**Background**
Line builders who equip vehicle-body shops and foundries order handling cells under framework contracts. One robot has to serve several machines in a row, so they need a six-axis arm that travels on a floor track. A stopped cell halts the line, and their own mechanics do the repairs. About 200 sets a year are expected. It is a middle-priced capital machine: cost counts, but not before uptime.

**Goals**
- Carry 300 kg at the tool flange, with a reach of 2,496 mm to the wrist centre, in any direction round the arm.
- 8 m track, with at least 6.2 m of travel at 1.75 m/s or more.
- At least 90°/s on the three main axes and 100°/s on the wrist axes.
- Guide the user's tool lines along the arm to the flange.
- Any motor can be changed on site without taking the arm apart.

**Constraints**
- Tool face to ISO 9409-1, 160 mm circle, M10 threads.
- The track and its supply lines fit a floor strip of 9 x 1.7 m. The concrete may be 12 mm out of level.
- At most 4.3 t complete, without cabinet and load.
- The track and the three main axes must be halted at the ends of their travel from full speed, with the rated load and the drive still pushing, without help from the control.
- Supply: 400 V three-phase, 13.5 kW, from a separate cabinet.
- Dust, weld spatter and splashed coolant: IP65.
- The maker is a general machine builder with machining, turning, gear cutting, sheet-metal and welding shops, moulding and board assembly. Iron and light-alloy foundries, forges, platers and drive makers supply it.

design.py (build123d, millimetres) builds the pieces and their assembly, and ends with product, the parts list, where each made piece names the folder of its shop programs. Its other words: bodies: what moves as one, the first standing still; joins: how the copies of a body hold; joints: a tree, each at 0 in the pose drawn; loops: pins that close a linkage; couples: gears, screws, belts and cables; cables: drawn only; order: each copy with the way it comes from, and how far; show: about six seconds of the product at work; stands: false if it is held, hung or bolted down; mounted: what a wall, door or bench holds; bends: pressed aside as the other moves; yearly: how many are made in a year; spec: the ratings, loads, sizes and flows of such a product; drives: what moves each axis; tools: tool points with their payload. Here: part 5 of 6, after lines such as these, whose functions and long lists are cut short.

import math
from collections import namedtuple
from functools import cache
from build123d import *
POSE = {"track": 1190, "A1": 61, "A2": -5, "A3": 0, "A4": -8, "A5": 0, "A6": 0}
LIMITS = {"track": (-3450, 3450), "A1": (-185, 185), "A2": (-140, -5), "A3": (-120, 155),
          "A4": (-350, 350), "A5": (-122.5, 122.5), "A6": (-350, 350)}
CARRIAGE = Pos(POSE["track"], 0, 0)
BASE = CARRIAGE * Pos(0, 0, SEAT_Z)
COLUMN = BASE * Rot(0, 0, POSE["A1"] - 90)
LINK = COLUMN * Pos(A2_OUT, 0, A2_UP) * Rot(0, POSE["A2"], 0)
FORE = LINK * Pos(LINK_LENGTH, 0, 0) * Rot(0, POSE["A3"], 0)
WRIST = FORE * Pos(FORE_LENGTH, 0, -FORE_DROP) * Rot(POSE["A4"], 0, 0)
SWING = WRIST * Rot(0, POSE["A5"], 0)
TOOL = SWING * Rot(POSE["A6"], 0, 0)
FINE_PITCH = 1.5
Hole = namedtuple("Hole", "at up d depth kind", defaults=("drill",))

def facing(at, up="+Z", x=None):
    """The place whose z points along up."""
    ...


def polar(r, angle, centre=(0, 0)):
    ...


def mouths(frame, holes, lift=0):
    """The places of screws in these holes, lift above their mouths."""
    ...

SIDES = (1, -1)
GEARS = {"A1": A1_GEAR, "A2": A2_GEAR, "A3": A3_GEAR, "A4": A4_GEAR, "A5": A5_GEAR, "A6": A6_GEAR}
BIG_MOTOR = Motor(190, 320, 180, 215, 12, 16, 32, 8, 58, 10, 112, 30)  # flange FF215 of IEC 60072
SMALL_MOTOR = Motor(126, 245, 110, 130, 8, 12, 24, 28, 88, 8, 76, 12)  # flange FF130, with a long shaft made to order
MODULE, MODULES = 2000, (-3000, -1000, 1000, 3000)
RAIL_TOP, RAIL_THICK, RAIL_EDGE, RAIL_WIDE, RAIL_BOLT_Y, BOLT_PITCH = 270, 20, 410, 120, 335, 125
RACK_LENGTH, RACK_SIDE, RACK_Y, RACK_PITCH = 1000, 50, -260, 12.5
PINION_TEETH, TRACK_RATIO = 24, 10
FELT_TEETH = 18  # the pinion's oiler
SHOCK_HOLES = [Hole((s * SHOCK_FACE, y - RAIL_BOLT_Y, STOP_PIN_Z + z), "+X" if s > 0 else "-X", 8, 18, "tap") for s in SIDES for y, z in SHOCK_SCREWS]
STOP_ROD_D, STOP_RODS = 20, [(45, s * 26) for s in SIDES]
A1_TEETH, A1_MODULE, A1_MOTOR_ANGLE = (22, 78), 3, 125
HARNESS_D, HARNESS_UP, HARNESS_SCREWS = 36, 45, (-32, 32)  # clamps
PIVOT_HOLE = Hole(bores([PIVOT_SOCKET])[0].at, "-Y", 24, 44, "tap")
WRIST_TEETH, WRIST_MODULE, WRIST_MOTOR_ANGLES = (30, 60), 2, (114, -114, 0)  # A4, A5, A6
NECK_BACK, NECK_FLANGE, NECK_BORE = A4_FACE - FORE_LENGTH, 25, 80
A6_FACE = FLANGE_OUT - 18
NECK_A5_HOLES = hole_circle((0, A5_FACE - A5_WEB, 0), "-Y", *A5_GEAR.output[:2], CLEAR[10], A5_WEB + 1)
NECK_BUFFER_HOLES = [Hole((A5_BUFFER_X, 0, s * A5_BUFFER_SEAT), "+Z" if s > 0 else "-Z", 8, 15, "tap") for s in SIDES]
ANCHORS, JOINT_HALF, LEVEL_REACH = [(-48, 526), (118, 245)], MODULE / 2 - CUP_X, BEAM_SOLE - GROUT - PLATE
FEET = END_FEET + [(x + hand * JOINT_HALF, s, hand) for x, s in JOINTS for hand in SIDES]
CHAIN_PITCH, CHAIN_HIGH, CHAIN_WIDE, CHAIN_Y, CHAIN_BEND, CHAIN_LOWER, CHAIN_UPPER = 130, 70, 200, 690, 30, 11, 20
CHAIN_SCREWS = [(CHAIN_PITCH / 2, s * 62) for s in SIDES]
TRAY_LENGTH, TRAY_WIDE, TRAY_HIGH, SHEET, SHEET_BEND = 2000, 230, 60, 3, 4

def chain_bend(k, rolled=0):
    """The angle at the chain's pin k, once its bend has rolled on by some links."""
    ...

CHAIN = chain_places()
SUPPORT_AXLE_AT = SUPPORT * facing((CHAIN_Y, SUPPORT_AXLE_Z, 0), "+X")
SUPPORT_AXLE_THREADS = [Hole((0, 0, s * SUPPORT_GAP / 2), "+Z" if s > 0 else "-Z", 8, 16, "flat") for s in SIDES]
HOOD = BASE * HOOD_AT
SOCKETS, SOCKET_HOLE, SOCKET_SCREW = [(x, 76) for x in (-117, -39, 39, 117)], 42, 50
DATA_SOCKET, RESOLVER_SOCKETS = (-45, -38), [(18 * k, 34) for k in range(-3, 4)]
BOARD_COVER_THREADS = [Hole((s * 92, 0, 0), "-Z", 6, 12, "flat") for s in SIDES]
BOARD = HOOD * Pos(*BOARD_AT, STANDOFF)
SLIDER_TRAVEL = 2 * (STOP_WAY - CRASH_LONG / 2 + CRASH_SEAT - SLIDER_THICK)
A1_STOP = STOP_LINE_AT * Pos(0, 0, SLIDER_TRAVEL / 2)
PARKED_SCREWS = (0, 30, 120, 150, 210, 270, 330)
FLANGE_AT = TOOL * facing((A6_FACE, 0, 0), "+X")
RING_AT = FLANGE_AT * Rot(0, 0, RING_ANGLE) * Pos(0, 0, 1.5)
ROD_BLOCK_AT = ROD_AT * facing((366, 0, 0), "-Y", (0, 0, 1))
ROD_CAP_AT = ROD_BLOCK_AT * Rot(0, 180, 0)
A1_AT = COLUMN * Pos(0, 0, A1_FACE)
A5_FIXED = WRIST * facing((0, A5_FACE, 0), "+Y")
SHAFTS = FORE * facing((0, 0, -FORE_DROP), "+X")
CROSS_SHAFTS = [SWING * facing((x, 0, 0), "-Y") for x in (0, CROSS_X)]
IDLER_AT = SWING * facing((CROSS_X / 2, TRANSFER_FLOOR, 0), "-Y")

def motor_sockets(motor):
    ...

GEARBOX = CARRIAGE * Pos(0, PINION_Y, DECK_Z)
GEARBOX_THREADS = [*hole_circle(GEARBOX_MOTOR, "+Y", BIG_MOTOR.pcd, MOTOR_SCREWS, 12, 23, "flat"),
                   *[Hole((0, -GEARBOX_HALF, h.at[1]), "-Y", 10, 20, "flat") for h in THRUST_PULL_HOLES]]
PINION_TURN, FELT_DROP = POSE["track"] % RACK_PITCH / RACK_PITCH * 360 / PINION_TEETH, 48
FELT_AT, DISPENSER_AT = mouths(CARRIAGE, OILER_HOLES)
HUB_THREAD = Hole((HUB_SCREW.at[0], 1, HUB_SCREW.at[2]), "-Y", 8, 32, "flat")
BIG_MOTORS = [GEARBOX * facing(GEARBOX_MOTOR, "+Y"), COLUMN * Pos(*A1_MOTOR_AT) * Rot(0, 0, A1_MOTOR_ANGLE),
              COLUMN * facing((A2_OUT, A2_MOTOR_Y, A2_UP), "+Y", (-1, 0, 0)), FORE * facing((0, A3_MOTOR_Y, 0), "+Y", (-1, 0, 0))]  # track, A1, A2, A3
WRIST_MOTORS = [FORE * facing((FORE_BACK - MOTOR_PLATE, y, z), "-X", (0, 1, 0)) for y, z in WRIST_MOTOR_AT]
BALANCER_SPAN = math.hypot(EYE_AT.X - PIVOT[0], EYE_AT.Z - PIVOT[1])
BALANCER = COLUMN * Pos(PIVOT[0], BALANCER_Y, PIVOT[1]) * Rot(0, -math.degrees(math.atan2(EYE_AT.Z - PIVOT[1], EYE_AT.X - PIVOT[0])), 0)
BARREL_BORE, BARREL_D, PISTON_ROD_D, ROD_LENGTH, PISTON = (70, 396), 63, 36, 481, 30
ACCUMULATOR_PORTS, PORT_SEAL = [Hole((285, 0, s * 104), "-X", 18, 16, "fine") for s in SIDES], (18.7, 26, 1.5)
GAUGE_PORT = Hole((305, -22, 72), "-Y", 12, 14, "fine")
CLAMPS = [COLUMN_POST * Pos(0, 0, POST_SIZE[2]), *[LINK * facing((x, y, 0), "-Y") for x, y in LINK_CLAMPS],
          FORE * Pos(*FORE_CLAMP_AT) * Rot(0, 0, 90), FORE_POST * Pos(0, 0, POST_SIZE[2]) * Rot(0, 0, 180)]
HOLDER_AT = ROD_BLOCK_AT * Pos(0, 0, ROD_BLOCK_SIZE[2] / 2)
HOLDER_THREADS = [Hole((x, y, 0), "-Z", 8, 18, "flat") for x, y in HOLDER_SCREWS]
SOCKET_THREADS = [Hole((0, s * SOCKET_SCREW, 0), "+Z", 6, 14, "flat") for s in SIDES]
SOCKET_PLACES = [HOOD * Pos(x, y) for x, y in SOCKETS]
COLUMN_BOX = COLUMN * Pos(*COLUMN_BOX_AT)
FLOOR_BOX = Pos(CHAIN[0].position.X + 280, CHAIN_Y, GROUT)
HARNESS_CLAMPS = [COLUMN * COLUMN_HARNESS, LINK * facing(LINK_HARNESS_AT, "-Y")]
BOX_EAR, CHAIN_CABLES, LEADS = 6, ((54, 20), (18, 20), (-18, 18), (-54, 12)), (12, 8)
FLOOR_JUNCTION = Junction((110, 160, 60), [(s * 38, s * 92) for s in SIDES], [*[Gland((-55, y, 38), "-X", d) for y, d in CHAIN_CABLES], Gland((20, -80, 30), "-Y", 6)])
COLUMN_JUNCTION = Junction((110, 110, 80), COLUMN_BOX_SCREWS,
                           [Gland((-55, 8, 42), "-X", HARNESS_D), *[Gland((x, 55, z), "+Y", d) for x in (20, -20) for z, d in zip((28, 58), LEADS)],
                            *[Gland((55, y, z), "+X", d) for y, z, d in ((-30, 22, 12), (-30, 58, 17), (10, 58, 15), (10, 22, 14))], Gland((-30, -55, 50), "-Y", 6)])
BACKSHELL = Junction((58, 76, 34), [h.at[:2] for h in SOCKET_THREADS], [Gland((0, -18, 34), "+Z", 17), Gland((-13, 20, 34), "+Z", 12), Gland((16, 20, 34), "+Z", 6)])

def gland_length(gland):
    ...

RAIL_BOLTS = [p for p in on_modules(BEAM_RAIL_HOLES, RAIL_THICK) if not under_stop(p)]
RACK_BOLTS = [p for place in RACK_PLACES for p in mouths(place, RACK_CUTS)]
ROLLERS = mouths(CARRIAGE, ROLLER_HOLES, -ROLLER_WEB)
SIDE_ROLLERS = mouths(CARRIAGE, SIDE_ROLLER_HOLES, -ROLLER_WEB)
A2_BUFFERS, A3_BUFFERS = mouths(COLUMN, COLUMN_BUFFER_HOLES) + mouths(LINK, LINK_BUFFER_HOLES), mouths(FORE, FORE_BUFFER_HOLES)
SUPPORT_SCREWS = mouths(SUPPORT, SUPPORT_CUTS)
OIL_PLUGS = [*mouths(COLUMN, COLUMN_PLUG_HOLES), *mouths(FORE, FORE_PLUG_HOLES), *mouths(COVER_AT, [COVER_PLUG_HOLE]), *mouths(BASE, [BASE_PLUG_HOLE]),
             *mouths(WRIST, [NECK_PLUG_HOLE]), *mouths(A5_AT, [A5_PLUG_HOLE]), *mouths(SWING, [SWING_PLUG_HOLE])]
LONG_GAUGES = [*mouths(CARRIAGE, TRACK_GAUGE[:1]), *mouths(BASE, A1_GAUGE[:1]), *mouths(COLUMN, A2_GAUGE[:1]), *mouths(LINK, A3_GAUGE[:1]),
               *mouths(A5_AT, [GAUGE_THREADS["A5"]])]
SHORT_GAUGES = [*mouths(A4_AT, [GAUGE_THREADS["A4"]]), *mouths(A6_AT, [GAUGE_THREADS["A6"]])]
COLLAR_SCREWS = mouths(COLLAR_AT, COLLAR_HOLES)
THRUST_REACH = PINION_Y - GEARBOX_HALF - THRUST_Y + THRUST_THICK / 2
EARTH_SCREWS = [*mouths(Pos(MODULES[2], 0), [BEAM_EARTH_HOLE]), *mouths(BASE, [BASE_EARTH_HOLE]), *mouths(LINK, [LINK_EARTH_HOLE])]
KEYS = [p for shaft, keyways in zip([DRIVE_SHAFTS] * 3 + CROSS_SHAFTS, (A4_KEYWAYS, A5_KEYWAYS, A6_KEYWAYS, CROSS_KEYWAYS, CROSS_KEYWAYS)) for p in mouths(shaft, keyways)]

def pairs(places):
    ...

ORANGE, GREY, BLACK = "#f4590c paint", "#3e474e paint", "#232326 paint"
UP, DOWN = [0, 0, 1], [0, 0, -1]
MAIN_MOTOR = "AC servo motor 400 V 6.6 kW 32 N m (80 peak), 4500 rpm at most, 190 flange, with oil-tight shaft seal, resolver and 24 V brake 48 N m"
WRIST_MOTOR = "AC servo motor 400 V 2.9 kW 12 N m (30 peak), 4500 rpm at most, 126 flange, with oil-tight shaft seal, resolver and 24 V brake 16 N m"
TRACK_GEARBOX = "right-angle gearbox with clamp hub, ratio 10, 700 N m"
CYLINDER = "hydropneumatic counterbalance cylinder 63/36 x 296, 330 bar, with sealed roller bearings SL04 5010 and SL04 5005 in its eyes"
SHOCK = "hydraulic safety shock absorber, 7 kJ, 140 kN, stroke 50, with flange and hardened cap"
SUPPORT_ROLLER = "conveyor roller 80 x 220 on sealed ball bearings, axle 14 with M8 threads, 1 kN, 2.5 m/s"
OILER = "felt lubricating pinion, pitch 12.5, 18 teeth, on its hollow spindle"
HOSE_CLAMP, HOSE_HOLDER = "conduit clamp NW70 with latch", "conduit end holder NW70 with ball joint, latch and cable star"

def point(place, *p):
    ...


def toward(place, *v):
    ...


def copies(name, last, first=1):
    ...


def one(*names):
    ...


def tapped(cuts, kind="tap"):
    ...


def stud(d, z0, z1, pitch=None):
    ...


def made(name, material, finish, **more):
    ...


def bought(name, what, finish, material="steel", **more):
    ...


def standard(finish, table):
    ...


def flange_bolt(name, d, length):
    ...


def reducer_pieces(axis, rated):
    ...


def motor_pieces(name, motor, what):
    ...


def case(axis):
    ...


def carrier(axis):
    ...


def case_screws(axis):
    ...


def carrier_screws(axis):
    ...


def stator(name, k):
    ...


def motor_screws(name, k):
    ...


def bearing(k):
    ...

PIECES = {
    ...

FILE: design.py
    **made("Trailing stop", "alloy steel 42CrMo4", "blackened steel"),
    **made("Connector hood", "steel DC01", BLACK),
    **made("Hood lid", "steel DC01", BLACK),
    **made("Resolver board", "FR4", "green plastic"),
    **made("Rotating column", "ductile iron", ORANGE, threads=tapped([PIVOT_HOLE])),
    **made("Link arm", "ductile iron", ORANGE),
    **made("Pivot pin", "alloy steel 42CrMo4", "blackened steel", threads=stud(24, -7, -35)),
    **made("Eye pin", "alloy steel 42CrMo4", "steel"),
    **made("Forearm", "aluminium A356", ORANGE),
    **made("Motor plate", "aluminium 6061-T6", ORANGE),
    **{name: entry for gear in ("A1 pinion", "A1 centre gear", "Wrist pinion", "A4 gear", "A5 gear", "A6 gear", "Transfer gear", "Idler gear")
       for name, entry in made(gear, "case-hardening steel 16MnCr5", "steel").items()},
    **made("A4 drive tube", "hardened shaft steel", "steel"),
    **made("A5 drive tube", "hardened shaft steel", "steel"),
    **made("A6 drive shaft", "hardened shaft steel", "steel"),
    **made("Support quill", "steel C45", "steel"),
    **made("Wrist collar", "TPU", "black plastic"),
    **made("Wrist body", "ductile iron", ORANGE),
    **made("Swing housing", "ductile iron", ORANGE),
    **made("Cross shaft", "alloy steel 42CrMo4", "steel"),
    **made("Bearing cartridge", "steel C45", "steel"),
    **made("Wrist cover", "aluminium 6061-T6", ORANGE),
    **made("Tool flange", "steel C45", "steel"),
    **made("Clamp ring", "aluminium 6061-T6", "aluminium"),
    **made("Holder rod", "aluminium 6061-T6", "aluminium"),
    **made("Rod block", "aluminium 6061-T6", "aluminium"),
    **made("Clamp post", "aluminium 6061-T6", BLACK),
    **made("Clamp ring cap", "aluminium 6061-T6", "aluminium"),
    **made("Wiper felt", "felt", "#b9a66b felt"),
    **made("Pinion spacer", "free-cutting steel 11SMnPb30", "steel"),
    **made("Steady bush", "phosphor bronze", "bronze"),
    **made("Foot bar", "mild steel S235", GREY),
    **made("Rod block cap", "aluminium 6061-T6", "aluminium"),
    **made("Chain support", "mild steel S235", GREY),

    **motor_pieces("Main motor", BIG_MOTOR, MAIN_MOTOR), **bought("Main motor O-ring", MAIN_MOTOR, "black rubber", "rubber FKM"),
    **motor_pieces("Wrist motor", SMALL_MOTOR, WRIST_MOTOR), **bought("Wrist motor O-ring", WRIST_MOTOR, "black rubber", "rubber FKM"),
    **reducer_pieces("A1", 5500), **reducer_pieces("A2", 7000), **reducer_pieces("A3", 4900),
    **reducer_pieces("A4", 1600), **reducer_pieces("A5", 1600), **reducer_pieces("A6", 1000),
    **bought("Rack", "rack 50x50x1000, pitch 12.5, hardened and ground", "steel"),
    **bought("Track pinion", "spur pinion, 24 teeth, pitch 12.5, hardened and ground", "steel"),
    **bought("Track gearbox case", TRACK_GEARBOX, BLACK, "aluminium", threads=tapped(GEARBOX_THREADS, "flat")),
    **bought("Track gearbox output", TRACK_GEARBOX, "steel"),
    **bought("Track gearbox input", TRACK_GEARBOX, "steel", threads=tapped([HUB_THREAD], "flat")),
    **bought("Hub clamp screw", TRACK_GEARBOX, "blackened steel", threads=stud(8, 0, -25)),
    **bought("Shock absorber body", SHOCK, "blackened steel"), **bought("Shock absorber plunger", SHOCK, "chrome"),
    **bought("Felt pinion spindle", OILER, "zinc steel", threads=stud(10, 0, -16)), **bought("Felt pinion", OILER, "#b9a66b felt", "felt"),
    **bought("Oil dispenser", "gas-driven oil dispenser 125 ml on an M10 foot", "white plastic", "PA6", grams=260, threads=stud(10, 0, -14)),
    **bought("Load roller stud", "stud track roller NUKRE85 with eccentric, M30x1.5", "steel", threads=stud(30, 26, 59, FINE_PITCH)),
    **bought("Load roller", "stud track roller NUKRE85 with eccentric, M30x1.5", "steel"),
    **bought("Load roller nut", "thin hexagon nut ISO 8675 M30x1.5", "steel", threads=tapped([Hole((0, 0, 15), "+Z", 30, 15, "fine")], "fine")),
    **bought("Side roller stud", "stud track roller NUKRE62 with eccentric, M24x1.5", "steel", threads=stud(24, 21, 45.5, FINE_PITCH)),
    **bought("Side roller", "stud track roller NUKRE62 with eccentric, M24x1.5", "steel"),
    **bought("Counterbalance barrel", CYLINDER, BLACK, threads=tapped([*ACCUMULATOR_PORTS, GAUGE_PORT], "fine")),
    **bought("Counterbalance rod", CYLINDER, "blackened steel"),
    **bought("Pressure gauge", "contact pressure gauge 63 mm, 400 bar, M12x1.5, with its copper seal and a contact that opens at low pressure, IP65", "chrome", grams=200, threads=stud(12, 0, -12, FINE_PITCH)),
    **{f"{eye} {part}": {"bought": CYLINDER, "finish": "steel", "material": "steel"}
       for eye in ("Pivot", "Eye") for part in ("bearing outer ring", "bearing inner ring", "spacer")},
    **bought("Accumulator", "diaphragm accumulator 0.75 l, 330 bar, with burst disc", BLACK, grams=4000, threads=stud(18, -1.5, -14, FINE_PITCH)),
    **bought("Port seal", "bonded seal M18, 18.7x26x1.5, steel ring with NBR lip, 500 bar", "zinc steel"),
    **bought("Large mitre gear", "stock mitre gear, module 2.5, 28 teeth, hardened, bored and keywayed", "steel"),
    **bought("Small mitre gear", "stock mitre gear, module 2.5, 20 teeth, hardened, bored and keywayed", "steel"),
    **bought("Tube bearing inner ring", "ball bearing 61909-2RS 45x68x12", "chrome"),
    **bought("Tube bearing outer ring", "ball bearing 61909-2RS 45x68x12", "chrome"),
    **bought("Large needle bearing", "sealed needle bearing HK2820-2RS 28x35x20", "chrome"),
    **bought("Small needle bearing", "sealed needle bearing HK1516-2RS 15x21x16", "chrome"),
    **bought("Large thrust bearing", "needle thrust bearing NTA-1828 with two washers TRA-1828, 28.6x44.4x3.6", "chrome"),
    **bought("Small thrust bearing", "needle thrust bearing AXK1528 with two washers AS1528, 15x28x4", "chrome"),
    **bought("End play shim", "shim washers 15x20, a pack of 2 to 4", "steel"),
    **bought("Key", "parallel key DIN 6885 A 5x5x14", "steel"),
    **bought("Small shim", "shim washers 15x20, a pack of 0.5 to 1.5", "steel"),
    **bought("Large shim", "shim washers DIN 988 28x40, a pack of 0.5 to 1.5", "steel"),
    **bought("Shaft circlip", "circlip DIN 471 15x1", "blackened steel", "spring steel", flexible=True),
    **bought("Eye pin circlip", "circlip DIN 471 25x1.2", "blackened steel", "spring steel", flexible=True),
    **bought("Bearing circlip", "snap ring WR45", "blackened steel", "spring steel", flexible=True),
    **bought("End washer", "shaft end washer 13x40x4", "blackened steel"),
    **bought("Tube circlip", "circlip WR28, 28x1.5", "blackened steel", "spring steel", flexible=True),
    **bought("Tube seal", "radial shaft seal 80x100x12", "black rubber", "rubber FKM"),
    **bought("Drive tube seal", "radial shaft seal 45x60x8", "black rubber", "rubber FKM"),
    **bought("Cross shaft seal", "radial shaft seal 15x26x7 with dust lip", "black rubber", "rubber FKM"),
    **bought("Tube O-ring", "O-ring 80x3", "black rubber", "rubber FKM"),
    **bought("Plate O-ring", "O-ring 230x2", "black rubber", "rubber FKM"),
    **bought("A3 shaft seal", "radial shaft seal 32x47x10", "black rubber", "rubber FKM"),
    **bought("A2 sealing cap", "rubber-covered end cap 60x8", "black rubber", "rubber FKM"),
    **bought("A3 sealing cap", "rubber-covered end cap 45x7", "black rubber", "rubber FKM"),
    **bought("Cover O-ring", "O-ring 160x2", "black rubber", "rubber FKM"),
    **bought("Stop rod", "ground 42CrMo4 shaft 20 s6 x 336", "blackened steel"),
    **bought("Idler pin", "hardened pin 15 m6 x 36", "steel"),
    **bought("A2 buffer", "single-use crash buffer 54 x 58 of wound steel honeycomb in a jacket, with M10 stud, 9.1 kJ, 260 kN over 35 mm", "white plastic",
             grams=320, threads=stud(10, 0, -14)),
    **bought("Buffer", "single-use crash buffer 50 x 34 of wound steel honeycomb in a jacket, with M10 stud, 4.4 kJ, 200 kN over 22 mm", "white plastic",
             grams=150, threads=stud(10, 0, -14)),
    **bought("A1 buffer", "single-use crash buffer 76 x 65 of wound aluminium honeycomb in a jacket, 200 kN over 46 mm", "white plastic", "aluminium", grams=260),
    **bought("A5 buffer", "polyurethane buffer 40 x 8 with M8 stud", "#f4590c plastic", "polyurethane", grams=30, threads=stud(8, 0, -10)),
    **bought("Stop pin", "hardened and ground pin 20 s6 x 80", "steel"),
    **bought("Long zeroing cartridge", "gauge cartridge M10 x 75 with sprung pin and cap", "steel", threads=stud(10, 0, -18)),
    **bought("Short zeroing cartridge", "gauge cartridge M8 x 25 with sprung pin and cap", "steel", threads=stud(8, 0, -13)),
    **bought("Oil plug", "screw plug DIN 908 M16x1.5 with captive sealing ring", ORANGE, threads=stud(16, 0, -12, FINE_PITCH)),
    **bought("Floor anchor", "bonded anchor M16 with nut and square washer", "zinc steel"),
    **bought("Chain anchor", "concrete screw 7.5", "zinc steel"),
    **bought("Chain fixed end", "energy chain, pitch 130, 200 x 70, radius 250", "black plastic", "PA6-GF30"),
    **bought("Chain link", "energy chain, pitch 130, 200 x 70, radius 250", "black plastic", "PA6-GF30"),
    **bought("Chain moving end", "energy chain, pitch 130, 200 x 70, radius 250", "black plastic", "PA6-GF30",  # its threads are steel inserts
             threads=tapped([Hole((x, y, CHAIN_HIGH / 2), "+Z", 8, 10, "tap") for x, y in CHAIN_SCREWS])),
    **bought("Support axle", SUPPORT_ROLLER, "steel", threads=tapped(SUPPORT_AXLE_THREADS, "flat")), **bought("Support roller", SUPPORT_ROLLER, "zinc steel"),
    **bought("Panel socket", "keyed heavy-duty connector socket 58 x 124 for four modules, 690 V 70 A", "grey paint", "aluminium", threads=tapped(SOCKET_THREADS, "flat")),
    **bought("Cable plug", "keyed heavy-duty connector plug with gland, for four modules, 690 V 70 A", "grey paint", "aluminium", grams=450),
    **bought("Socket backshell", "connector backshell with gasket and three glands, blanked where unused, IP65", "grey paint", "aluminium", grams=220),
    **bought("Harness clamp", "hinged cable clamp 36 with rubber liner", "black plastic", "PA6-GF30"),
    **bought("Harness grommet", "split flanged grommet 36 with strain relief", "black plastic", "PA6-GF30"),
    **bought("Board cover", "die-cast cover 166 x 116 x 40 with gasket and split cable entry, IP65", "grey paint", "aluminium",
             threads=tapped(BOARD_COVER_THREADS, "flat")),
    **bought("Floor connector box", "junction box with glands, and sockets for the cabinet's cables, 690 V 70 A, IP65", "grey plastic", "PA6-GF30", grams=900),
    **bought("Column connector box", "die-cast harness junction box 110 x 110 x 80 with glands, 690 V 70 A, IP65", BLACK, "aluminium", grams=1200),
    **bought("Forearm connector box", "die-cast harness junction box 96 x 100 x 125 with glands, 690 V 70 A, IP65", BLACK, "aluminium", grams=1400),
    **bought("Hose clamp", HOSE_CLAMP, "black plastic", "PA6-GF30"), **bought("Clamp latch", HOSE_CLAMP, "zinc steel"),
    **bought("Hose protector", "conduit protector ring NW70, two-part clip", "black plastic", "PA6"),
    **bought("Hose holder", HOSE_HOLDER, "black plastic", "PA6-GF30", threads=tapped(HOLDER_THREADS, "flat")), **bought("Holder latch", HOSE_HOLDER, "zinc steel"),
    **bought("Link hose", "corrugated conduit NW70, link arm section", "black plastic", "TPU", flexible=True),
    **bought("Elbow hose", "corrugated conduit NW70, elbow section with cable star", "black plastic", "TPU", flexible=True),
    **bought("Front hose", "corrugated conduit NW70, front section with cable star", "black plastic", "TPU", flexible=True),
    **flange_bolt("Foot bolt", 20, 50), **flange_bolt("Lug bolt", 16, 45), **flange_bolt("Rail bolt", 20, 45),
    **flange_bolt("Base bolt", 24, 70),
    **bought("Levelling screw", "hexagon setting screw M12x60 with lock nut", "zinc steel", threads=stud(12, 0, -LEVEL_REACH)),
    **bought("Thrust screw", "hexagon setting screw M16x60 with lock nut", "zinc steel", threads=stud(16, 0, -THRUST_REACH)),
    **bought("Earth screw", "earth terminal screw M6x10 with captive contact washer", "zinc steel", threads=stud(6, 0, -8)),
    **bought("Wiper screw", "socket screw M6x20 with captive 18 mm washer, DIN 6900", "zinc steel", threads=stud(6, 0, -18)),
    **bought("A3 draw bolt", "socket screw DIN 912 M12x240 10.9", "blackened steel", threads=stud(12, -191, -240)),
    **standard("zinc steel", {
        "Tread screw": "ISO7380 M6x12", "Rack bolt": "ISO4017 M12x70",
        "Gearbox screw": "ISO4762 M12x35", "Bracket screw": "ISO4762 M12x25", "Support screw": "ISO4762 M8x30",
        "Chain screw": "ISO4762 M8x16", "Hood screw": "ISO4762 M8x16", "Socket screw": "ISO4762 M6x20", "Standoff": "STANDOFF M3x10",
        "Board screw": "ISO4762 M3x6", "Board cover screw": "ISO4762 M6x12", "Tool screw": "ISO4762 M10x45", "Pinch screw": "ISO4762 M6x35", "Rod screw": "ISO4762 M8x25",
        "Stop bolt": "ISO4017 M20x60", "Rod cap screw": "ISO4762 M8x40", "Holder screw": "ISO4762 M8x60"}),
    **standard("steel", {"Wrist dowel": "ISO2338 8x20", "Base pin": "ISO2338 20x55", "Tool dowel": "ISO2338 10x24", "Side roller nut": "ISO4035 M24x1.5",
                         "Shaft bearing inner ring": "BEARING 6002", "Shaft bearing outer ring": "BEARING 6002"}),
    **standard("blackened steel", {
        "Pull screw": "ISO4762 M10x55", "Main motor screw": "ISO4762 M12x35", "Wrist motor screw": "ISO4762 M8x25",
        "A1 carrier screw": "ISO4762 M16x55", "Box screw": "ISO4762 M6x16", "Plate screw": "ISO4762 M8x40", "A4 case screw": "ISO4762 M8x35",
        "Collar screw": "ISO4762 M5x10", "A6 carrier screw": "ISO4762 M8x20", "Post screw": "ISO4762 M8x90", "Clamp screw": "ISO4762 M8x25",
        "Harness screw": "ISO4762 M8x25", "Shock absorber screw": "ISO4762 M8x35", "A2 draw bolt": "ISO4762 M12x45",
        "Pinion screw": "ISO4017 M12x25"}),
    **standard(ORANGE, {
        "A1 case screw": "ISO4762 M12x45", "A2 case screw": "ISO4762 M16x55", "A2 carrier screw": "ISO4762 M16x55", "A3 case screw": "ISO4762 M12x50",
        "A3 carrier screw": "ISO4762 M16x55", "A4 carrier screw": "ISO4762 M10x40", "A5 carrier screw": "ISO4762 M10x30",
        "A5 case screw": "ISO4762 M8x35", "A6 case screw": "ISO4762 M8x30", "Cover screw": "ISO4762 M6x16"}),
}

ROLLER_NAMES = copies("Load roller", 8) + copies("Side roller", 4)
ROLLER_STUDS = copies("Load roller stud", 8) + copies("Side roller stud", 4)
ROLLER_NUTS = copies("Load roller nut", 8) + copies("Side roller nut", 4)
CHAIN_BODIES = ["beam", *[f"chain {k}" for k in range(1, len(CHAIN) - 1)], "carriage"]
ON_WRIST_MOTORS = {1: [*copies("Pinion spacer", 2), "Wrist pinion-1"], 2: ["Pinion spacer-3", "Wrist pinion-2"], 3: ["Wrist pinion-3"]}

# The wrist is a differential: the drives of A5 and A6 also turn with the axes before them.
SHARES = {"A5 rotor with A4": "Wrist motor bearing-3", "A6 rotor with A4": "Wrist motor bearing-5", "A6 rotor with A5": "Wrist motor bearing-6",
          "A6 shaft with A5": "Small thrust bearing-1"}


BODIES = {
    "beam": copies("Beam module", 4),
    "carriage": [*one("Carriage", "Track gearbox case", "Thrust block", "Thrust screw", "Chain bracket", "Chain moving end", "Base", "Cable tube",
                      "Connector hood", "Hood lid", "Resolver board", "Board cover"), "Earth screw-2", *copies("Board cover screw", 2),
                 *ROLLER_STUDS, *ROLLER_NUTS, *copies("Rail wiper", 4), *copies("Wiper felt", 4), *copies("Wiper screw", 12), *copies("Gearbox screw", 6),
                 *copies("Shock absorber body", 2), *copies("Shock absorber plunger", 2), *copies("Shock absorber screw", 4), *copies("Long zeroing cartridge", 2),
                 *one("Felt pinion spindle", "Oil dispenser", "Tube O-ring"), "Oil plug-12",
                 *copies("Pull screw", 2), *copies("Bracket screw", 2), *copies("Chain screw", 2), *copies("Base pin", 2), *copies("Base bolt", 8),
                 *copies("Stop rod", 2), *copies("Hood screw", 8), *copies("Panel socket", 4), *copies("Cable plug", 4), *copies("Socket backshell", 4),
                 *copies("Socket screw", 8), *copies("Standoff", 5), *copies("Board screw", 5), *stator("Main", 1), *motor_screws("Main", 1), "Main motor end cap-1",
                 *carrier("A1"), *carrier_screws("A1")],
    "column": [*one("Rotating column", "Tube seal", "Column connector box", "Pivot pin", "Clamp post", "Hose clamp", "Clamp latch", "A2 buffer", "Harness clamp", "Pivot bearing inner ring"),
               *copies("Pivot spacer", 2), *copies("Harness screw", 2), "Long zeroing cartridge-3",
               *copies("Box screw", 2), *copies("Oil plug", 4), *copies("Post screw", 2), *case("A1"), *case_screws("A1"), *case("A2"), *case_screws("A2"),
               *stator("Main", 2), *motor_screws("Main", 2), *stator("Main", 3), *motor_screws("Main", 3), *copies("Main motor end cap", 3, 2)],
    "link arm": [*one("Link arm", "Eye pin", "Link hose", "A2 sealing cap", "A3 sealing cap"), "A2 buffer-2", "Earth screw-3", *copies("Hose clamp", 3, 2), *copies("Clamp screw", 4),
                 *copies("Clamp latch", 3, 2), *one("Eye bearing inner ring", "Eye pin circlip", "Harness grommet"), *copies("Eye spacer", 2), "Harness clamp-2", *copies("Harness screw", 6, 3), "Long zeroing cartridge-4",
                 *carrier("A2"), *carrier_screws("A2"), *carrier("A3"), *carrier_screws("A3")],
    "forearm": [*one("Forearm", "A3 shaft seal", "Motor plate", "Forearm connector box", "Tube bearing outer ring", "Shaft bearing outer ring", "Wrist collar",
                     "Elbow hose", "Front hose", "Plate O-ring", "Short zeroing cartridge"), "Clamp post-2", *copies("Drive tube seal", 2),
                *copies("Buffer", 2), *copies("Oil plug", 10, 5), *copies("Box screw", 6, 3), *copies("Plate screw", 8), *copies("Collar screw", 4),
                *copies("Hose clamp", 5, 4), *copies("Clamp latch", 5, 4), *copies("Clamp screw", 6, 5), *copies("Post screw", 4, 3), *copies("Hose protector", 5),
                *case("A3"), *case_screws("A3"), *case("A4"), *case_screws("A4"), *stator("Main", 4), *motor_screws("Main", 4),
                "Main motor end cap-4", *copies("Wrist motor end cap", 3),
                *[name for k in (1, 2, 3) for name in stator("Wrist", k) + motor_screws("Wrist", k) if name not in SHARES.values()]],
    "wrist": [*one("Wrist body", "Support quill", "Cross shaft seal"), "Large needle bearing-3", "Shaft bearing outer ring-2", *copies("Wrist dowel", 2), *copies("A5 buffer", 2),
              "Oil plug-13", *carrier("A4"), *carrier_screws("A4"), *carrier("A5"), *carrier_screws("A5")],
    "swing": [*one("Swing housing", "Bearing cartridge", "Idler pin", "Wrist cover", "Cover O-ring"), "Oil plug-11", *copies("Oil plug", 15, 14), *copies("Cover screw", 6),
              "Cross shaft seal-2", "Long zeroing cartridge-5", "Short zeroing cartridge-2",
              *copies("Shaft bearing outer ring", 5, 3), *case("A5"), *case_screws("A5"), *case("A6"), *case_screws("A6")],
    "flange": [*one("Tool flange", "Tool dowel", "Clamp ring", "Clamp ring cap", "Holder rod", "Rod block", "Rod block cap", "Hose holder", "Holder latch"), *copies("Pinch screw", 2),
               *copies("Tool screw", len(PARKED_SCREWS)), *copies("Rod screw", 2), *copies("Rod cap screw", 2), *copies("Holder screw", 2), *carrier("A6"), *carrier_screws("A6")],
    "track pinion": one("Track pinion", "Track gearbox output"),
    "track rotor": one("Main motor rotor", "Track gearbox input", "Hub clamp screw"),
    "felt pinion": one("Felt pinion"),
    "A1 input": one("A1 reducer input", "A1 centre gear"),
    "A1 rotor": ["Main motor rotor-2", *one("A1 pinion", "End washer", "Pinion screw")],
    "A2 rotor": ["Main motor rotor-3", "A2 reducer input-1", "A2 draw bolt-1"],
    "A3 rotor": ["Main motor rotor-4", "A3 reducer input-1", "A3 draw bolt-1"],
    **{f"A{k + 3} rotor": [f"Wrist motor rotor-{k}", *ON_WRIST_MOTORS[k]] for k in (1, 2, 3)},
    "A4 shaft": [*one("A4 drive tube", "A4 gear", "A4 reducer input", "Tube bearing inner ring", "Bearing circlip"), *copies("Large needle bearing", 2), *copies("Key", 2)],
    "A5 shaft": [*one("A5 drive tube", "A5 gear", "Large mitre gear", "Large thrust bearing", "Large shim"), *copies("Tube circlip", 2),
                 *copies("Small needle bearing", 2), *copies("Steady bush", 3), *copies("Key", 4, 3)],
    "A6 shaft": [*one("A6 drive shaft", "A6 gear", "End play shim", "Small mitre gear", "Shaft bearing inner ring", "Small shim", "Shaft circlip"),
                 "Shaft circlip-6", *copies("Key", 6, 5)],
    "A5 input": ["A5 reducer input-1", "Large mitre gear-2", "A5 input shim-1"],
    "first cross shaft": ["Cross shaft-1", "Transfer gear-1", "Small mitre gear-2", *copies("Shaft bearing inner ring", 3, 2), *copies("Key", 8, 7),
                          *copies("Small shim", 3, 2), *copies("Shaft circlip", 3, 2)],
    "idler": ["Idler gear-1", "Small needle bearing-3"],
    "second cross shaft": ["Cross shaft-2", "Transfer gear-2", "Small mitre gear-3", *copies("Shaft bearing inner ring", 5, 4), *copies("Key", 10, 9),
                           *copies("Small shim", 5, 4), *copies("Shaft circlip", 5, 4)],
    "A6 input": ["A6 reducer input-1", "Small mitre gear-4", "A6 input shim-1"],
    **{body: [name] for body, name in SHARES.items()},
    "balancer barrel": [*one("Counterbalance barrel", "Pressure gauge", "Pivot bearing outer ring"), *copies("Accumulator", 2), *copies("Port seal", 2)],
    "balancer rod": one("Counterbalance rod", "Eye bearing outer ring"),
    "trailing stop": [*copies("Trailing stop", 2), "A1 buffer-1"],
    "support roller": one("Support roller"),
    **{name.lower(): [name] for name in ROLLER_NAMES},
    **{body: [f"Chain link-{k}"] for k, body in enumerate(CHAIN_BODIES[1:-1], 1)},
}


def axis_joint(name, on, moves, place, axis, kind="hinge"):
    return {"name": name, "type": kind, "on": on, "moves": moves, "at": point(place), "axis": toward(place, *axis), "range": [v - POSE[name] for v in LIMITS[name]]}


def spindle(body, on, place, **more):
    return {"name": body, "type": "hinge", "on": on, "moves": body, "at": point(place), "axis": toward(place), **more}

# The ranges are the bare robot's: with the hose and its holder fitted, the user narrows those of the wrist
JOINT_LIST = [
    axis_joint("track", "beam", "carriage", CARRIAGE * Pos(0, 0, RAIL_TOP), (1, 0, 0), "slide"),
    axis_joint("A1", "carriage", "column", A1_AT, (0, 0, 1)),
    axis_joint("A2", "column", "link arm", LINK, (0, 1, 0)),
    axis_joint("A3", "link arm", "forearm", FORE, (0, 1, 0)),
    axis_joint("A4", "forearm", "wrist", WRIST * Pos(NECK_BACK, 0), (1, 0, 0)),
    axis_joint("A5", "wrist", "swing", SWING, (0, 1, 0)),
    axis_joint("A6", "swing", "flange", TOOL * Pos(A6_FACE, 0), (1, 0, 0)),
    spindle("track pinion", "carriage", GEARBOX), spindle("track rotor", "carriage", BIG_MOTORS[0]),
    spindle("felt pinion", "carriage", FELT_AT * Pos(0, 0, FELT_DROP)),
    spindle("A1 input", "column", A1_AT), spindle("A1 rotor", "column", BIG_MOTORS[1]),
    spindle("A2 rotor", "column", BIG_MOTORS[2]), spindle("A3 rotor", "forearm", BIG_MOTORS[3]),
    spindle("A4 rotor", "forearm", WRIST_MOTORS[0]),
    spindle("A5 rotor with A4", "forearm", WRIST_MOTORS[1]), spindle("A5 rotor", "A5 rotor with A4", WRIST_MOTORS[1]),
    spindle("A6 rotor with A4", "forearm", WRIST_MOTORS[2]), spindle("A6 rotor with A5", "A6 rotor with A4", WRIST_MOTORS[2]),
    spindle("A6 rotor", "A6 rotor with A5", WRIST_MOTORS[2]),
    spindle("A4 shaft", "forearm", SHAFTS), spindle("A5 shaft", "wrist", SHAFTS),
    spindle("A6 shaft with A5", "wrist", SHAFTS), spindle("A6 shaft", "A6 shaft with A5", SHAFTS),
    spindle("A5 input", "wrist", A5_FIXED), spindle("first cross shaft", "swing", CROSS_SHAFTS[0]), spindle("idler", "swing", IDLER_AT),
    spindle("second cross shaft", "swing", CROSS_SHAFTS[1]), spindle("A6 input", "swing", FLANGE_AT),
    spindle("balancer barrel", "column", BALANCER * facing((0, 0, 0), "+Y"), range=[-1, 30]),
    spindle("balancer rod", "balancer barrel", BALANCER * facing((BARREL_BORE[1], 0, 0), "+X"), type="slide",
            range=[BARREL_BORE[0] + ROD_LENGTH - BALANCER_SPAN, BARREL_BORE[1] - PISTON + ROD_LENGTH - BALANCER_SPAN]),
    spindle("trailing stop", "carriage", A1_STOP * Pos(*STOP_RODS[0]), type="slide", range=[-SLIDER_TRAVEL, 0]),
    *[spindle(name.lower(), "carriage", place * Pos(0, 0, -22)) for name, place in zip(ROLLER_NAMES, ROLLERS + SIDE_ROLLERS)],
    spindle("support roller", "beam", SUPPORT_AXLE_AT),
    *[spindle(CHAIN_BODIES[k], CHAIN_BODIES[k - 1], CHAIN[k] * facing((0, 0, 0), "+Y"), limp=True,
              range=[-chain_bend(k) - 0.5 * (k > CHAIN_LOWER), CHAIN_BEND + 0.5 - chain_bend(k)]) for k in range(1, len(CHAIN) - 1)],
]


def couple(follows, drive, ratio, follower, driver, **more):
    return {"follows": follows, "drive": drive, "ratio": ratio, "between": [follower, driver], **more}


def reduced(follows, axis, sense, output="crank"):
    return couple(follows, axis, sense * GEARS[axis].ratio, f"{axis} reducer input-1", f"{axis} reducer {output}-1", unit=True)


COUPLES = [
    couple("track pinion", "track", -360 / (PINION_TEETH * RACK_PITCH), "Track pinion-1", "Rack-5"),
    couple("track rotor", "track pinion", TRACK_RATIO, "Track gearbox input-1", "Track gearbox output-1", unit=True),
    couple("felt pinion", "track pinion", PINION_TEETH / FELT_TEETH, "Felt pinion-1", "Track pinion-1"),
    reduced("A1 input", "A1", -1), couple("A1 rotor", "A1 input", -A1_TEETH[1] / A1_TEETH[0], "A1 pinion-1", "A1 centre gear-1"),
    reduced("A2 rotor", "A2", 1), reduced("A3 rotor", "A3", -1), reduced("A4 shaft", "A4", 1), reduced("A5 input", "A5", -1, "case"), reduced("A6 input", "A6", 1),
    couple("A5 shaft", "A5 input", 1, "Large mitre gear-1", "Large mitre gear-2"),
    couple("second cross shaft", "A6 input", -1, "Small mitre gear-3", "Small mitre gear-4"),
    couple("idler", "second cross shaft", -1, "Idler gear-1", "Transfer gear-2"),
    couple("first cross shaft", "idler", -1, "Transfer gear-1", "Idler gear-1"),
    couple("A6 shaft", "first cross shaft", 1, "Small mitre gear-1", "Small mitre gear-2"),
    couple("A6 shaft with A5", "A5", -1, "Small mitre gear-1", "Small mitre gear-2"),
    *[couple(f"A{k} rotor{share}", source, WRIST_TEETH[1] / WRIST_TEETH[0], f"Wrist pinion-{k - 3}", f"A{k} gear-1")
      for k, share, source in ((4, "", "A4 shaft"), (5, "", "A5 shaft"), (5, " with A4", "A4"), (6, "", "A6 shaft"), (6, " with A4", "A4"),
                               (6, " with A5", "A6 shaft with A5"))],
]

# Where a dowel, ball bearing, lip seal or buffer is drawn at its nominal size, its tolerance gives the grip
# The plugs are held by locking levers, and the standoffs are blind ones, clinched in
PRESSED = [
    *zip(copies("Stop pin", 2), copies("End stop", 2)), *[(pin, "Carriage-1") for pin in copies("Base pin", 2)],
    *[(standoff, "Connector hood-1") for standoff in copies("Standoff", 5)], *zip(copies("Cable plug", 4), copies("Panel socket", 4)),
    *[(rod, "Base-1") for rod in copies("Stop rod", 2)],
    one("Track pinion", "Track gearbox output"), one("Cable tube", "Base"),
    one("A1 centre gear", "A1 reducer input"), ("A1 pinion-1", "Main motor rotor-2"), ("A2 reducer input-1", "Main motor rotor-3"),
    ("A3 reducer input-1", "Main motor rotor-4"), one("Tube seal", "Rotating column"), one("A3 shaft seal", "Forearm"),
    *[(seal, "Forearm-1") for seal in copies("Drive tube seal", 2)], *zip(copies("Cross shaft seal", 2), one("Wrist body", "Swing housing")),
    *zip(copies("Wrist dowel", 2), one("A4 reducer carrier", "A5 reducer carrier")),
    *zip(copies("Wrist pinion", 3), copies("Wrist motor rotor", 3)),
    *[(name, BODIES[body][0]) for body in ("A4 shaft", "A5 shaft", "A6 shaft", "A5 input", "first cross shaft", "idler", "second cross shaft", "A6 input")
      for name in BODIES[body][1:] if not any(word in name for word in ("thrust", "shim", "circlip", "bush"))],
    *zip(copies("Shaft bearing outer ring", 5), one("Motor plate", "Wrist body", "Swing housing", "Bearing cartridge", "Bearing cartridge")),
    one("Tube bearing outer ring", "Forearm"), one("Support quill", "A4 reducer carrier"), ("Large needle bearing-3", "Support quill-1"),
    one("Bearing cartridge", "Swing housing"), one("Idler pin", "Swing housing"), one("Tool dowel", "Tool flange"),
    one("Pivot bearing outer ring", "Counterbalance barrel"), one("Eye bearing outer ring", "Counterbalance rod"),
    one("A2 sealing cap", "A2 reducer carrier"), one("A3 sealing cap", "A3 reducer carrier"),
    *[pair for name, count in (("Main", 4), ("Wrist", 3)) for pair in zip(copies(f"{name} motor end cap", count), copies(f"{name} motor stator", count))],
]
# MAG fillets, laid on site and painted over
FOOT_PLATES = [*zip(copies("Levelling plate", 16), copies("End floor plate", 4) + sorted(2 * copies("Joint floor plate", 6)))]
WELDED = [(name, plate) for names in (copies("Foot shoe", 20), copies("Foot bar", 16)) for name, plates in zip(names, 2 * FOOT_PLATES) for plate in plates]
CLAMPED = [one("Clamp ring", "Tool flange"), one("Rod block cap", "Holder rod"), one("Track gearbox input", "Main motor rotor"),
           *zip(copies("Hose clamp", 5, 2), one("Link hose", "Link hose", "Elbow hose", "Front hose")),
           *[(ring, "Front hose-1") for ring in copies("Hose protector", 5)]]


def put(names, source=None, travel=150, **more):
    return {"put": [names] if isinstance(names, str) else names, **({"from": source, "travel": travel} if source else {}), **more}


def each(names, places, travel=100):
    """One step for each copy, along its own axis."""
    return [put(name, toward(place), travel) for name, place in zip(names, places)]


def aside(name, steps, source, travel):
    return [{"group": name, "steps": steps}, put("@" + name, source, travel)]


def key(k):
    return put(f"Key-{k}", toward(KEYS[k - 1]), 30)


def fit_module(k, x):
    feet = [n for n, foot in enumerate(FEET, 1) if abs(foot[0] - x) < MODULE / 2]
    return aside(f"module {k}", [put(f"Beam module-{k}"), put([f"Levelling plate-{n}" for n in feet], DOWN), put(copies("Foot bolt", 4 * k, 4 * k - 3), UP, 300),
                                 put([f"Levelling screw-{n}" for n in feet], UP)], UP, 300)


def fit_motor(name, k, place, on_shaft=(), travel=450):
    motor = stator(name, k) + [f"{name} motor rotor-{k}"]
    hubs = [put(hub, toward(place, 0, 0, -1), 260) for hub in on_shaft]
    steps = [put(motor), *hubs, put(f"{name} motor end cap-{k}", toward(place), 40)]
    return [*aside(f"{name} motor {k}", steps, toward(place), travel), put(motor_screws(name, k), toward(place), travel)]


RIGHT, LEFT, AHEAD, BEHIND = (toward(FORE, *v) for v in ((0, -1, 0), (0, 1, 0), (1, 0, 0), (-1, 0, 0)))
COVER_SIDE, DRUM_SIDE = toward(SWING, 0, -1, 0), toward(SWING, 0, 1, 0)

CARRIAGE_STEPS = [
    put("Carriage-1"),
    *[put([name, pin], path=[toward(place, 0, 0, -62), [0, 0, -300]]) for name, pin, place in zip(ROLLER_NAMES, ROLLER_STUDS, ROLLERS + SIDE_ROLLERS)],
    *each(ROLLER_NUTS, ROLLERS + SIDE_ROLLERS, 300), *[put([f"Shock absorber body-{k}", f"Shock absorber plunger-{k}"], DOWN, 220) for k in (1, 2)],
    *each(copies("Shock absorber screw", 4), mouths(CARRIAGE, SHOCK_HOLES), 450),
    *[put(copies(name, count * k, count * (k - 1) + 1), [s, 0, 0]) for k, s in enumerate(SIDES, 1) for name, count in (("Wiper felt", 2), ("Rail wiper", 2), ("Wiper screw", 6))],
    put(one("Felt pinion spindle", "Felt pinion"), DOWN, 220), put(one("Oil dispenser", "Long zeroing cartridge"), UP, 300), put(copies("Base pin", 2), UP),
]
TRACK_DRIVE_STEPS = [put(one("Track gearbox case", "Track gearbox output", "Track gearbox input", "Hub clamp screw")), put("Track pinion-1", DOWN),
                     *fit_motor("Main", 1, BIG_MOTORS[0])]
COLUMN_STEPS = [
    put([*case("A1"), *carrier("A1"), "A1 reducer input-1"]), put("A1 centre gear-1", UP), put("Rotating column-1", UP, 200), put(case_screws("A1"), DOWN),
    *aside("base", [put("Base-1"), {"group": "trailing stop", "steps": [put("A1 buffer-1"), put("Trailing stop-1", [1, 0, 0]), put("Trailing stop-2", [-1, 0, 0])]},
                    put("@trailing stop", path=[[-4, 0, 0], [0, -45, 0], [0, 0, 8], [0, -60, 0], [0, 0, 200]]),
                    put(copies("Stop rod", 2), [1, 0, 0], 600)], DOWN, 200),
    put(carrier_screws("A1"), DOWN, 300), put("Oil plug-12", DOWN, 300), *each(["Long zeroing cartridge-2"], LONG_GAUGES[1:], 300),
    *aside("cable tube", [put("Cable tube-1"), put("Tube O-ring-1", UP, 250)], DOWN, 450), put("Tube seal-1", UP, 550),
]
HOOD_STEPS = [put("Connector hood-1"), put(copies("Standoff", 5), toward(HOOD, 0, 0, -1)), put(copies("Panel socket", 4), toward(HOOD, 0, 0, -1)),
              put(copies("Socket backshell", 4), toward(HOOD), 260), put(copies("Socket screw", 8), toward(HOOD), 260),
              put("Resolver board-1", toward(HOOD), 260), put(copies("Board screw", 5), toward(HOOD), 260),
              put("Board cover-1", toward(HOOD), 260), put(copies("Board cover screw", 2), toward(HOOD, 0, 0, -1))]
FOREARM_STEPS = [
    put("Forearm-1"), put("A3 shaft seal-1", RIGHT), put(case("A3") + carrier("A3"), RIGHT), put(case_screws("A3"), RIGHT), put("A3 sealing cap-1", RIGHT),
    put("Drive tube seal-1", BEHIND),
    *aside("A4 shaft", [put("A4 drive tube-1"), put("Large needle bearing-2", AHEAD), put("Large needle bearing-1", BEHIND), put("Bearing circlip-1", BEHIND),
                        put(one("Tube bearing inner ring", "Tube bearing outer ring"), BEHIND), key(1), put("A4 gear-1", BEHIND)], BEHIND, 950),
    put("Drive tube seal-2", AHEAD), put("Key-2", path=[toward(KEYS[1], 0, 0, 10), toward(FORE, 100, 0, 0)]), put("A4 reducer input-1", AHEAD),
    put(case("A4") + carrier("A4"), AHEAD), put(case_screws("A4"), AHEAD), put("Support quill-1", AHEAD), put("Large needle bearing-3", AHEAD), put("Wrist dowel-1", AHEAD, 200),
    *aside("A5 shaft", [put("A5 drive tube-1"), put("Steady bush-2", AHEAD, 500), put("Steady bush-3", AHEAD), put("Steady bush-1", BEHIND, 400),
                        put("Small needle bearing-2", AHEAD), put("Small needle bearing-1", BEHIND),
                        put("Large thrust bearing-1", BEHIND), put("Tube circlip-2", BEHIND), key(3), put("A5 gear-1", BEHIND)], BEHIND, 1200),
    # Each mitre gear is pressed on while the rear end of its shaft still stands free for the anvil.
    put("Tube circlip-1", AHEAD), put("Large shim-1", AHEAD), key(4), put("Large mitre gear-1", AHEAD),
    *aside("A6 shaft", [put("A6 drive shaft-1"), put("Small thrust bearing-1", BEHIND), put("Shaft circlip-6", BEHIND), key(5), put("A6 gear-1", BEHIND),
                        put("End play shim-1", BEHIND), put(bearing(1), BEHIND)], BEHIND, 1200),
    put("Shaft circlip-1", AHEAD), put("Small shim-1", AHEAD), put("Key-6", path=[toward(KEYS[5], 0, 0, 3.5), toward(FORE, 60, 0, 0)]), put("Small mitre gear-1", AHEAD),
    *aside("motor plate", [put("Motor plate-1"), put("Plate O-ring-1", AHEAD)], BEHIND, 150), put(copies("Plate screw", 8), BEHIND),
    put("Forearm connector box-1", BEHIND), put(copies("Box screw", 6, 3), BEHIND, 200),
    *[step for k, place in enumerate(WRIST_MOTORS, 1) for step in fit_motor("Wrist", k, place, ON_WRIST_MOTORS[k])],
    *fit_motor("Main", 4, BIG_MOTORS[3], one("A3 reducer input", "A3 draw bolt")),
    put("Wrist collar-1", AHEAD, 300), *each(copies("Collar screw", 4), COLLAR_SCREWS), *each(["Short zeroing cartridge-1"], SHORT_GAUGES),
    *each(copies("Buffer", 2), A3_BUFFERS, 250), *each(copies("Oil plug", 10, 5), OIL_PLUGS[4:]),
]
# The bare wrist body is screwed on first, while a straight driver passes it; the wrist is then built on it.
WRIST_STEPS = [
    *aside("wrist body", [put("Wrist body-1"), put(bearing(2), DRUM_SIDE)], AHEAD, 300),
    put(carrier_screws("A4"), AHEAD, 350), *each(copies("A5 buffer", 2), mouths(WRIST, NECK_BUFFER_HOLES)),
    *aside("swing housing", [put("Swing housing-1"), put("Idler pin-1", COVER_SIDE)], AHEAD, 300),
    put("Small shim-2", DRUM_SIDE, 200), put("Small mitre gear-2", path=[toward(SWING, 12, 0, 0), toward(SWING, 0, 200, 0)]),
    # The anvil backs the inner bearing through the empty bore of the cheek; the seals follow over a sleeve, and the rest while the shaft's other end is free.
    *aside("first cross shaft", [put("Cross shaft-1"), key(7), put("Shaft circlip-2", DRUM_SIDE)], DRUM_SIDE, 250),
    put("Cross shaft seal-1", COVER_SIDE), put("Cross shaft seal-2", COVER_SIDE), put(bearing(3), COVER_SIDE), put("Small shim-3", COVER_SIDE),
    put("Key-8", path=[toward(SWING, 8, 0, 0), toward(SWING, 0, -60, 0)]), put("Transfer gear-1", COVER_SIDE), put("Shaft circlip-3", COVER_SIDE),
    *aside("A5 reducer", [put([*case("A5"), *carrier("A5"), "A5 reducer input-1", "A5 input shim-1"]), put("Wrist dowel-2", COVER_SIDE),
                          put("Large mitre gear-2", COVER_SIDE)], DRUM_SIDE, 150),
    put(case_screws("A5"), DRUM_SIDE), put("Long zeroing cartridge-5", DRUM_SIDE),
    # These screws are laid in from the side, and driven through the holes in the cheek.
    *[put(name, path=[toward(WRIST, 0, -32, 0), toward(WRIST, 0, 0, math.copysign(150, hole.at[2]))]) for name, hole in zip(carrier_screws("A5"), NECK_A5_HOLES)],
    *aside("cartridge", [put("Bearing cartridge-1"), put(bearing(4), DRUM_SIDE), put(bearing(5), COVER_SIDE),
                         *aside("second cross shaft", [put("Cross shaft-2"), key(9), put("Small mitre gear-3", DRUM_SIDE), put("Shaft circlip-4", DRUM_SIDE),
                                                       put("Small shim-4", COVER_SIDE)], DRUM_SIDE, 150),
                         put("Small shim-5", COVER_SIDE), key(10), put("Transfer gear-2", COVER_SIDE), put("Shaft circlip-5", COVER_SIDE)], COVER_SIDE, 150),
    *aside("A6 reducer", [put([*case("A6"), *carrier("A6"), "A6 reducer input-1", "A6 input shim-1"]), put("Small mitre gear-4", BEHIND)], AHEAD, 150),
    put(case_screws("A6"), AHEAD), *each(["Short zeroing cartridge-2"], SHORT_GAUGES[1:]),
    *aside("idler", [put("Idler gear-1"), put("Small needle bearing-3", COVER_SIDE)], COVER_SIDE, 100),
    *aside("cover", [put("Wrist cover-1"), put("Cover O-ring-1", DRUM_SIDE)], COVER_SIDE, 150), put(copies("Cover screw", 6), COVER_SIDE), put("Oil plug-11", COVER_SIDE),
    put(copies("Oil plug", 15, 13), DRUM_SIDE, 250),
]
ORDER = [
    # Shoes and bars are laid out loose; they are pushed home and welded once the beam is level.
    put(copies("End floor plate", 4) + copies("Joint floor plate", 6)), put(copies("Floor anchor", 32), UP), put(copies("Foot shoe", 20), UP), put(copies("Foot bar", 16), UP),
    *[step for k, x in enumerate(MODULES, 1) for step in fit_module(k, x)], put(copies("Lug bolt", 6), UP, 250),
    *each(["Earth screw-1"], EARTH_SCREWS), put(copies("Tread plate", 4), UP), put(copies("Tread screw", 16), UP),
    # Each rack is set to the pitch of the one before it with a gauge rack.
    *[put(name, UP) for name in copies("Guide rail", 6) + copies("Long end rail", 2) + copies("Short end rail", 2) + copies("Rack", 7)],
    put(copies("Rail bolt", len(RAIL_BOLTS)), UP), put(copies("Rack bolt", len(RACK_BOLTS)), UP),
    *aside("carriage", CARRIAGE_STEPS, [1, 0, 0], 3500),
    put(copies("End stop", 2), UP), put(copies("Stop bolt", 4), UP), put("Stop pin-1", [-1, 0, 0]), put("Stop pin-2", [1, 0, 0]),
    *aside("track drive", TRACK_DRIVE_STEPS, UP, 350), put(copies("Gearbox screw", 4), UP, 250),
    put("Thrust block-1", UP, 250), put(copies("Gearbox screw", 6, 5), UP, 250),
    put("Thrust screw-1", [0, -1, 0], 250), put(copies("Pull screw", 2), [0, -1, 0], 250),
    put(copies("Chain tray", 2), UP), put("Floor connector box-1", UP), put("Chain bracket-1", [0, 1, 0]), put(copies("Bracket screw", 2), [0, 1, 0], 400),
    put("Chain support-1", [0, 1, 0]),
    *[put(name, path=[toward(place, 0, 0, 50), [-100, 0, 0], [0, 500, 0]]) for name, place in zip(copies("Support screw", 2), SUPPORT_SCREWS)],
    put(one("Support axle", "Support roller"), UP), *each(copies("Support screw", 4, 3), SUPPORT_SCREWS[2:], 60),
    # The chain comes clipped together and is laid in as one
    *[put(name, in_place="threaded") for name in ("Chain fixed end-1", *copies("Chain link", len(CHAIN) - 2), "Chain moving end-1")],
    put(copies("Chain anchor", 2), UP, 100), put(copies("Chain screw", 2), UP),
    *aside("base and column", COLUMN_STEPS, UP, 300), put(copies("Base bolt", 8), UP), put("Earth screw-2", [0, 1, 0]),
    *aside("hood", HOOD_STEPS, [0, 1, 0], 500), put(copies("Hood screw", 2), [1, 0, 0], 40), put(copies("Hood screw", 4, 3), [-1, 0, 0], 40),
    put("Hood lid-1", [0, 1, 0], 400), put(copies("Hood screw", 8, 5), UP, 40), put(copies("Cable plug", 4), toward(HOOD, 0, 0, -1)),
    *fit_motor("Main", 2, BIG_MOTORS[1], one("A1 pinion", "End washer", "Pinion screw"), 600),
    *each(copies("Oil plug", 4), OIL_PLUGS), *each(["A2 buffer-1"], A2_BUFFERS, 40), put("Column connector box-1", UP), put(copies("Box screw", 2), UP),
    put("Long zeroing cartridge-3", LEFT, 300), put("Harness clamp-1", LEFT, 400), put(copies("Harness screw", 2), LEFT, 400),
    put(case("A2") + carrier("A2"), RIGHT, 400), put(case_screws("A2"), RIGHT, 300), put("A2 sealing cap-1", RIGHT),
    *fit_motor("Main", 3, BIG_MOTORS[2], one("A2 reducer input", "A2 draw bolt")),
    *aside("link arm", [put("Link arm-1"), put("Earth screw-3", RIGHT, 300), *each(["A2 buffer-2"], A2_BUFFERS[1:], 300), *each(["Long zeroing cartridge-4"], LONG_GAUGES[3:]),
                        put("Harness clamp-2", RIGHT, 300), put(copies("Harness screw", 4, 3), RIGHT, 300),
                        put("Harness grommet-1", LEFT), put(copies("Harness screw", 6, 5), LEFT)], RIGHT, 400), put(carrier_screws("A2"), RIGHT, 400),
    # The counterbalance is pinned on without pressure, and charged afterwards with the link arm upright.
    *aside("counterbalance", [put([*one("Counterbalance barrel", "Counterbalance rod", "Pivot bearing outer ring", "Pivot bearing inner ring",
                                        "Eye bearing outer ring", "Eye bearing inner ring"), *copies("Pivot spacer", 2), *copies("Eye spacer", 2)]),
                              *[put(f"{name}-{k}", path=[toward(BALANCER, -20, 0, 0), toward(BALANCER, 0, 0, 150 * s)])
                                for name in ("Port seal", "Accumulator") for k, s in enumerate(SIDES, 1)], put("Pressure gauge-1", RIGHT)],
           toward(BALANCER, -0.3, 0, 1), 500),
    put("Pivot pin-1", RIGHT, 250), put("Eye pin-1", RIGHT, 250), put("Eye pin circlip-1", path=[toward(LINK, 0, 14, 0), toward(LINK, 0, 0, 120)]),
    *aside("forearm", FOREARM_STEPS, LEFT, 400), put(carrier_screws("A3"), RIGHT, 250),
    *WRIST_STEPS,
    *aside("tool flange", [put("Tool flange-1"), put("Tool dowel-1", AHEAD)], AHEAD, 150), put(carrier_screws("A6"), AHEAD),
    put(copies("Tool screw", len(PARKED_SCREWS)), AHEAD),
    put("Clamp ring-1", AHEAD), put("Clamp ring cap-1", AHEAD), put(copies("Pinch screw", 2), toward(RING_AT, 1, 0, 0)),
    put("Holder rod-1", toward(RING_AT, 1, 0, 0)), put(copies("Rod screw", 2), AHEAD),
    *each(one("Rod block", "Rod block cap"), [ROD_BLOCK_AT, ROD_CAP_AT]), put(copies("Rod cap screw", 2), toward(ROD_CAP_AT)),
    put(one("Hose holder", "Holder latch"), toward(HOLDER_AT)), put(copies("Holder screw", 2), toward(ROD_CAP_AT)),
    *each(copies("Clamp post", 2), CLAMPS[::4]), *each([[f"Hose clamp-{k}", f"Clamp latch-{k}"] for k in range(1, 6)], CLAMPS),
    *each(copies("Post screw", 4), pairs(CLAMPS[::4]), 200), *each(copies("Clamp screw", 6), pairs(CLAMPS[1:4])),
    # The hose is laid into the opened clamps, and its protectors are clipped round it in halves
    *[put(name, in_place="threaded") for name in one("Link hose", "Elbow hose", "Front hose")], put(copies("Hose protector", 5), along="Front hose-1"),
]


def via(body, place, *points):
    """Points of a cable on one body: (x, y, z), or ((x, y, z), direction)."""
    return [[body, point(place, *p[0]), toward(place, *Vector(p[1]).normalized())] if len(p) == 2 else [body, point(place, *p)] for p in points]


def cable(d, finish, *runs):
    points = [p for run in runs for p in run]
    for before, here, after in zip(points[:1] + points, points, points[1:] + points[-1:]):
        if len(here) == 2:
            here.append(list((Vector(after[1]) - Vector(before[1])).normalized()))
    return {"d": d, "finish": finish, "through": points}


def gland_end(body, place, gland, sense=1):
    """Where a cable leaves a gland, or with sense -1 enters it."""
    return via(body, place * facing(gland.at, gland.up), ((0, 0, gland_length(gland)), (0, 0, sense)))


def from_socket(k, gland=0):
    return gland_end("carriage", SOCKET_PLACES[k] * Pos(0, 0, SHEET), BACKSHELL.glands[gland])


def chain_cable(k):
    """From the floor's box through the chain to a plug on the hood."""
    (y, d), x = CHAIN_CABLES[k], -SOCKETS[k][0]
    links = [via(body, place, ((CHAIN_PITCH / 2, y, 0), (1, 0, 0))) for body, place in zip(CHAIN_BODIES, CHAIN)]
    # The outermost cable hangs in a loop, behind the chain's support.
    drop = [((85, CHAIN_Y + 115, 555), (0, 1, 0.1)), ((-45, CHAIN_Y + 180, 460), (-0.2, 0, -1)), ((45, CHAIN_Y + 180, 305), (1, 0, 0)),
            ((150, CHAIN_Y + 180, 450), UP)]
    rise = [((110, CHAIN_Y + y, 560), (0.3, 0, 1)), ((x / 2 + 45, CHAIN_Y + y - 20, 640 - 8 * k), (-1, -0.5, 0.1))]
    return cable(d, "black rubber", gland_end("beam", FLOOR_BOX, FLOOR_JUNCTION.glands[k]), *links, via("carriage", CARRIAGE, *(rise if k else drop)),
                 via("carriage", SOCKET_PLACES[k], ((0, 84, -50), (0, -1, 0))))


def trunk(k, finish, start):
    """From the hood through the base and up through A1 to the column's box."""
    gland, x = COLUMN_JUNCTION.glands[5 + k], 45 - 30 * k
    u, v = polar(15, (-135, -45, 45, 135)[k])
    return cable(gland.d, finish, start, via("carriage", BASE, ((x, 270, 110), (0, -1, 0)), ((x / 2, 100, 100), (0, -1, 0)), ((*polar(15, 90 * k - 90), 190), UP)),
                 via("column", COLUMN, ((u, v, 425), UP), ((u, v - 10, 710), UP)), via("column", COLUMN_BOX * Pos(gland.at), ((135, 30, 40), (-1, -0.5, 0))),
                 gland_end("column", COLUMN_BOX, gland, -1))


def motor_leads(body, motor, place, box, glands, *points):
    """The power and brake lead and the resolver lead of one motor, from a connector box to its two keyed sockets."""
    return [cable(gland.d, finish, gland_end(body, box, gland), *[via(body, p * Pos(0, 0, 20 * k), (0, 0, 0)) for p in points],
                  via(body, place, (socket, (-1, 0, 0))))
            for k, (gland, finish, socket) in enumerate(zip(glands, ("orange rubber", "green rubber"), motor_sockets(motor)))]


# Supply: the cabinet (3 x 400 V, 25 A) holds seven amplifiers on a 600 V link, the 24 V brake outputs and the two-channel stop circuit,
# which halts the axes by their drives, then closes the brakes and cuts the amplifiers. Its cables end at the floor's connector box.
#   600 V: track and A1 by plug 1, A2 and A3 by plug 2, each at 20 A (50 A for a second) on six contacts of 70 A; A4, A5 and A6 by plug 3,
#          at 8 A (20 A peak) on nine contacts of 40 A. On by the orange trunks, the connector boxes and the orange leads.
#   24 V, 7 A: seven brakes, on the fourth module of those plugs and a pair in each orange lead.
#   Stop circuit: the contact of the counterbalance's gauge, by a pair in the trunk of A2 and A3 and on the fourth module of plug 2.
#   24 V, 0.5 A: the resolver board, by the data cable and plug 4. It excites and reads the seven resolvers by the resolver trunk and the green leads.
#   Earth: a core of each power lead earths its motor and the casting under it; beam, base and link arm have a lead and a screw each.
EARTH, TRUNK_END = "yellow rubber", ((-5, 20, 100), (-0.2, -0.4, 1))
CABLES = [
    *[chain_cable(k) for k in range(4)],
    cable(8, "green rubber", from_socket(3, 1), via("carriage", BOARD, (-5, -72, 95), ((*DATA_SOCKET, 40), DOWN), ((*DATA_SOCKET, 8), DOWN))),
    *[cable(5, "green rubber", via("carriage", BOARD, ((*socket, 8), UP), ((*socket, 38), UP), TRUNK_END)) for socket in RESOLVER_SOCKETS[1:]],
    cable(6, EARTH, gland_end("beam", FLOOR_BOX, FLOOR_JUNCTION.glands[4]), via("beam", EARTH_SCREWS[0], ((0, 0, 8), DOWN))),
    cable(6, EARTH, from_socket(0, 2), via("carriage", EARTH_SCREWS[1], ((0, 0, 8), DOWN))),
    cable(6, EARTH, via("link arm", HARNESS_CLAMPS[1], ((-15, 0, HARNESS_UP), (-1, 0, -0.5))), via("link arm", EARTH_SCREWS[2], ((0, 0, 8), DOWN))),
    *[trunk(k, "orange rubber", from_socket(k) + via("carriage", BASE, ((75 - 50 * k, 386, 170), (0, -0.4, -1)))) for k in range(3)],
    trunk(3, "green rubber", via("carriage", BOARD, TRUNK_END)),
    cable(12, "orange rubber", from_socket(0, 1),
          via("carriage", BASE, ((118, 395, 150), (-0.2, -0.5, -1)), ((100, 285, 90), (0, -1, -0.1)), (150, 195, 40), ((182, 164, -30), DOWN)),
          via("carriage", BIG_MOTORS[0], (motor_sockets(BIG_MOTOR)[0], (-1, 0, 0)))),
    cable(8, "green rubber", via("carriage", BOARD, ((*RESOLVER_SOCKETS[0], 8), UP), ((*RESOLVER_SOCKETS[0], 38), UP)),
          via("carriage", BASE, ((0, 300, 78), (0, -1, 0)), (130, 225, 30), ((172, 195, -50), DOWN)), via("carriage", BIG_MOTORS[0], (motor_sockets(BIG_MOTOR)[1], (-1, 0, 0)))),
    *motor_leads("column", BIG_MOTOR, BIG_MOTORS[1], COLUMN_BOX, COLUMN_JUNCTION.glands[1:3], COLUMN * Pos(-255, 230, 690)),
    *motor_leads("column", BIG_MOTOR, BIG_MOTORS[2], COLUMN_BOX, COLUMN_JUNCTION.glands[3:5], COLUMN * Pos(-290, 260, 740), COLUMN * Pos(-60, 360, 700)),
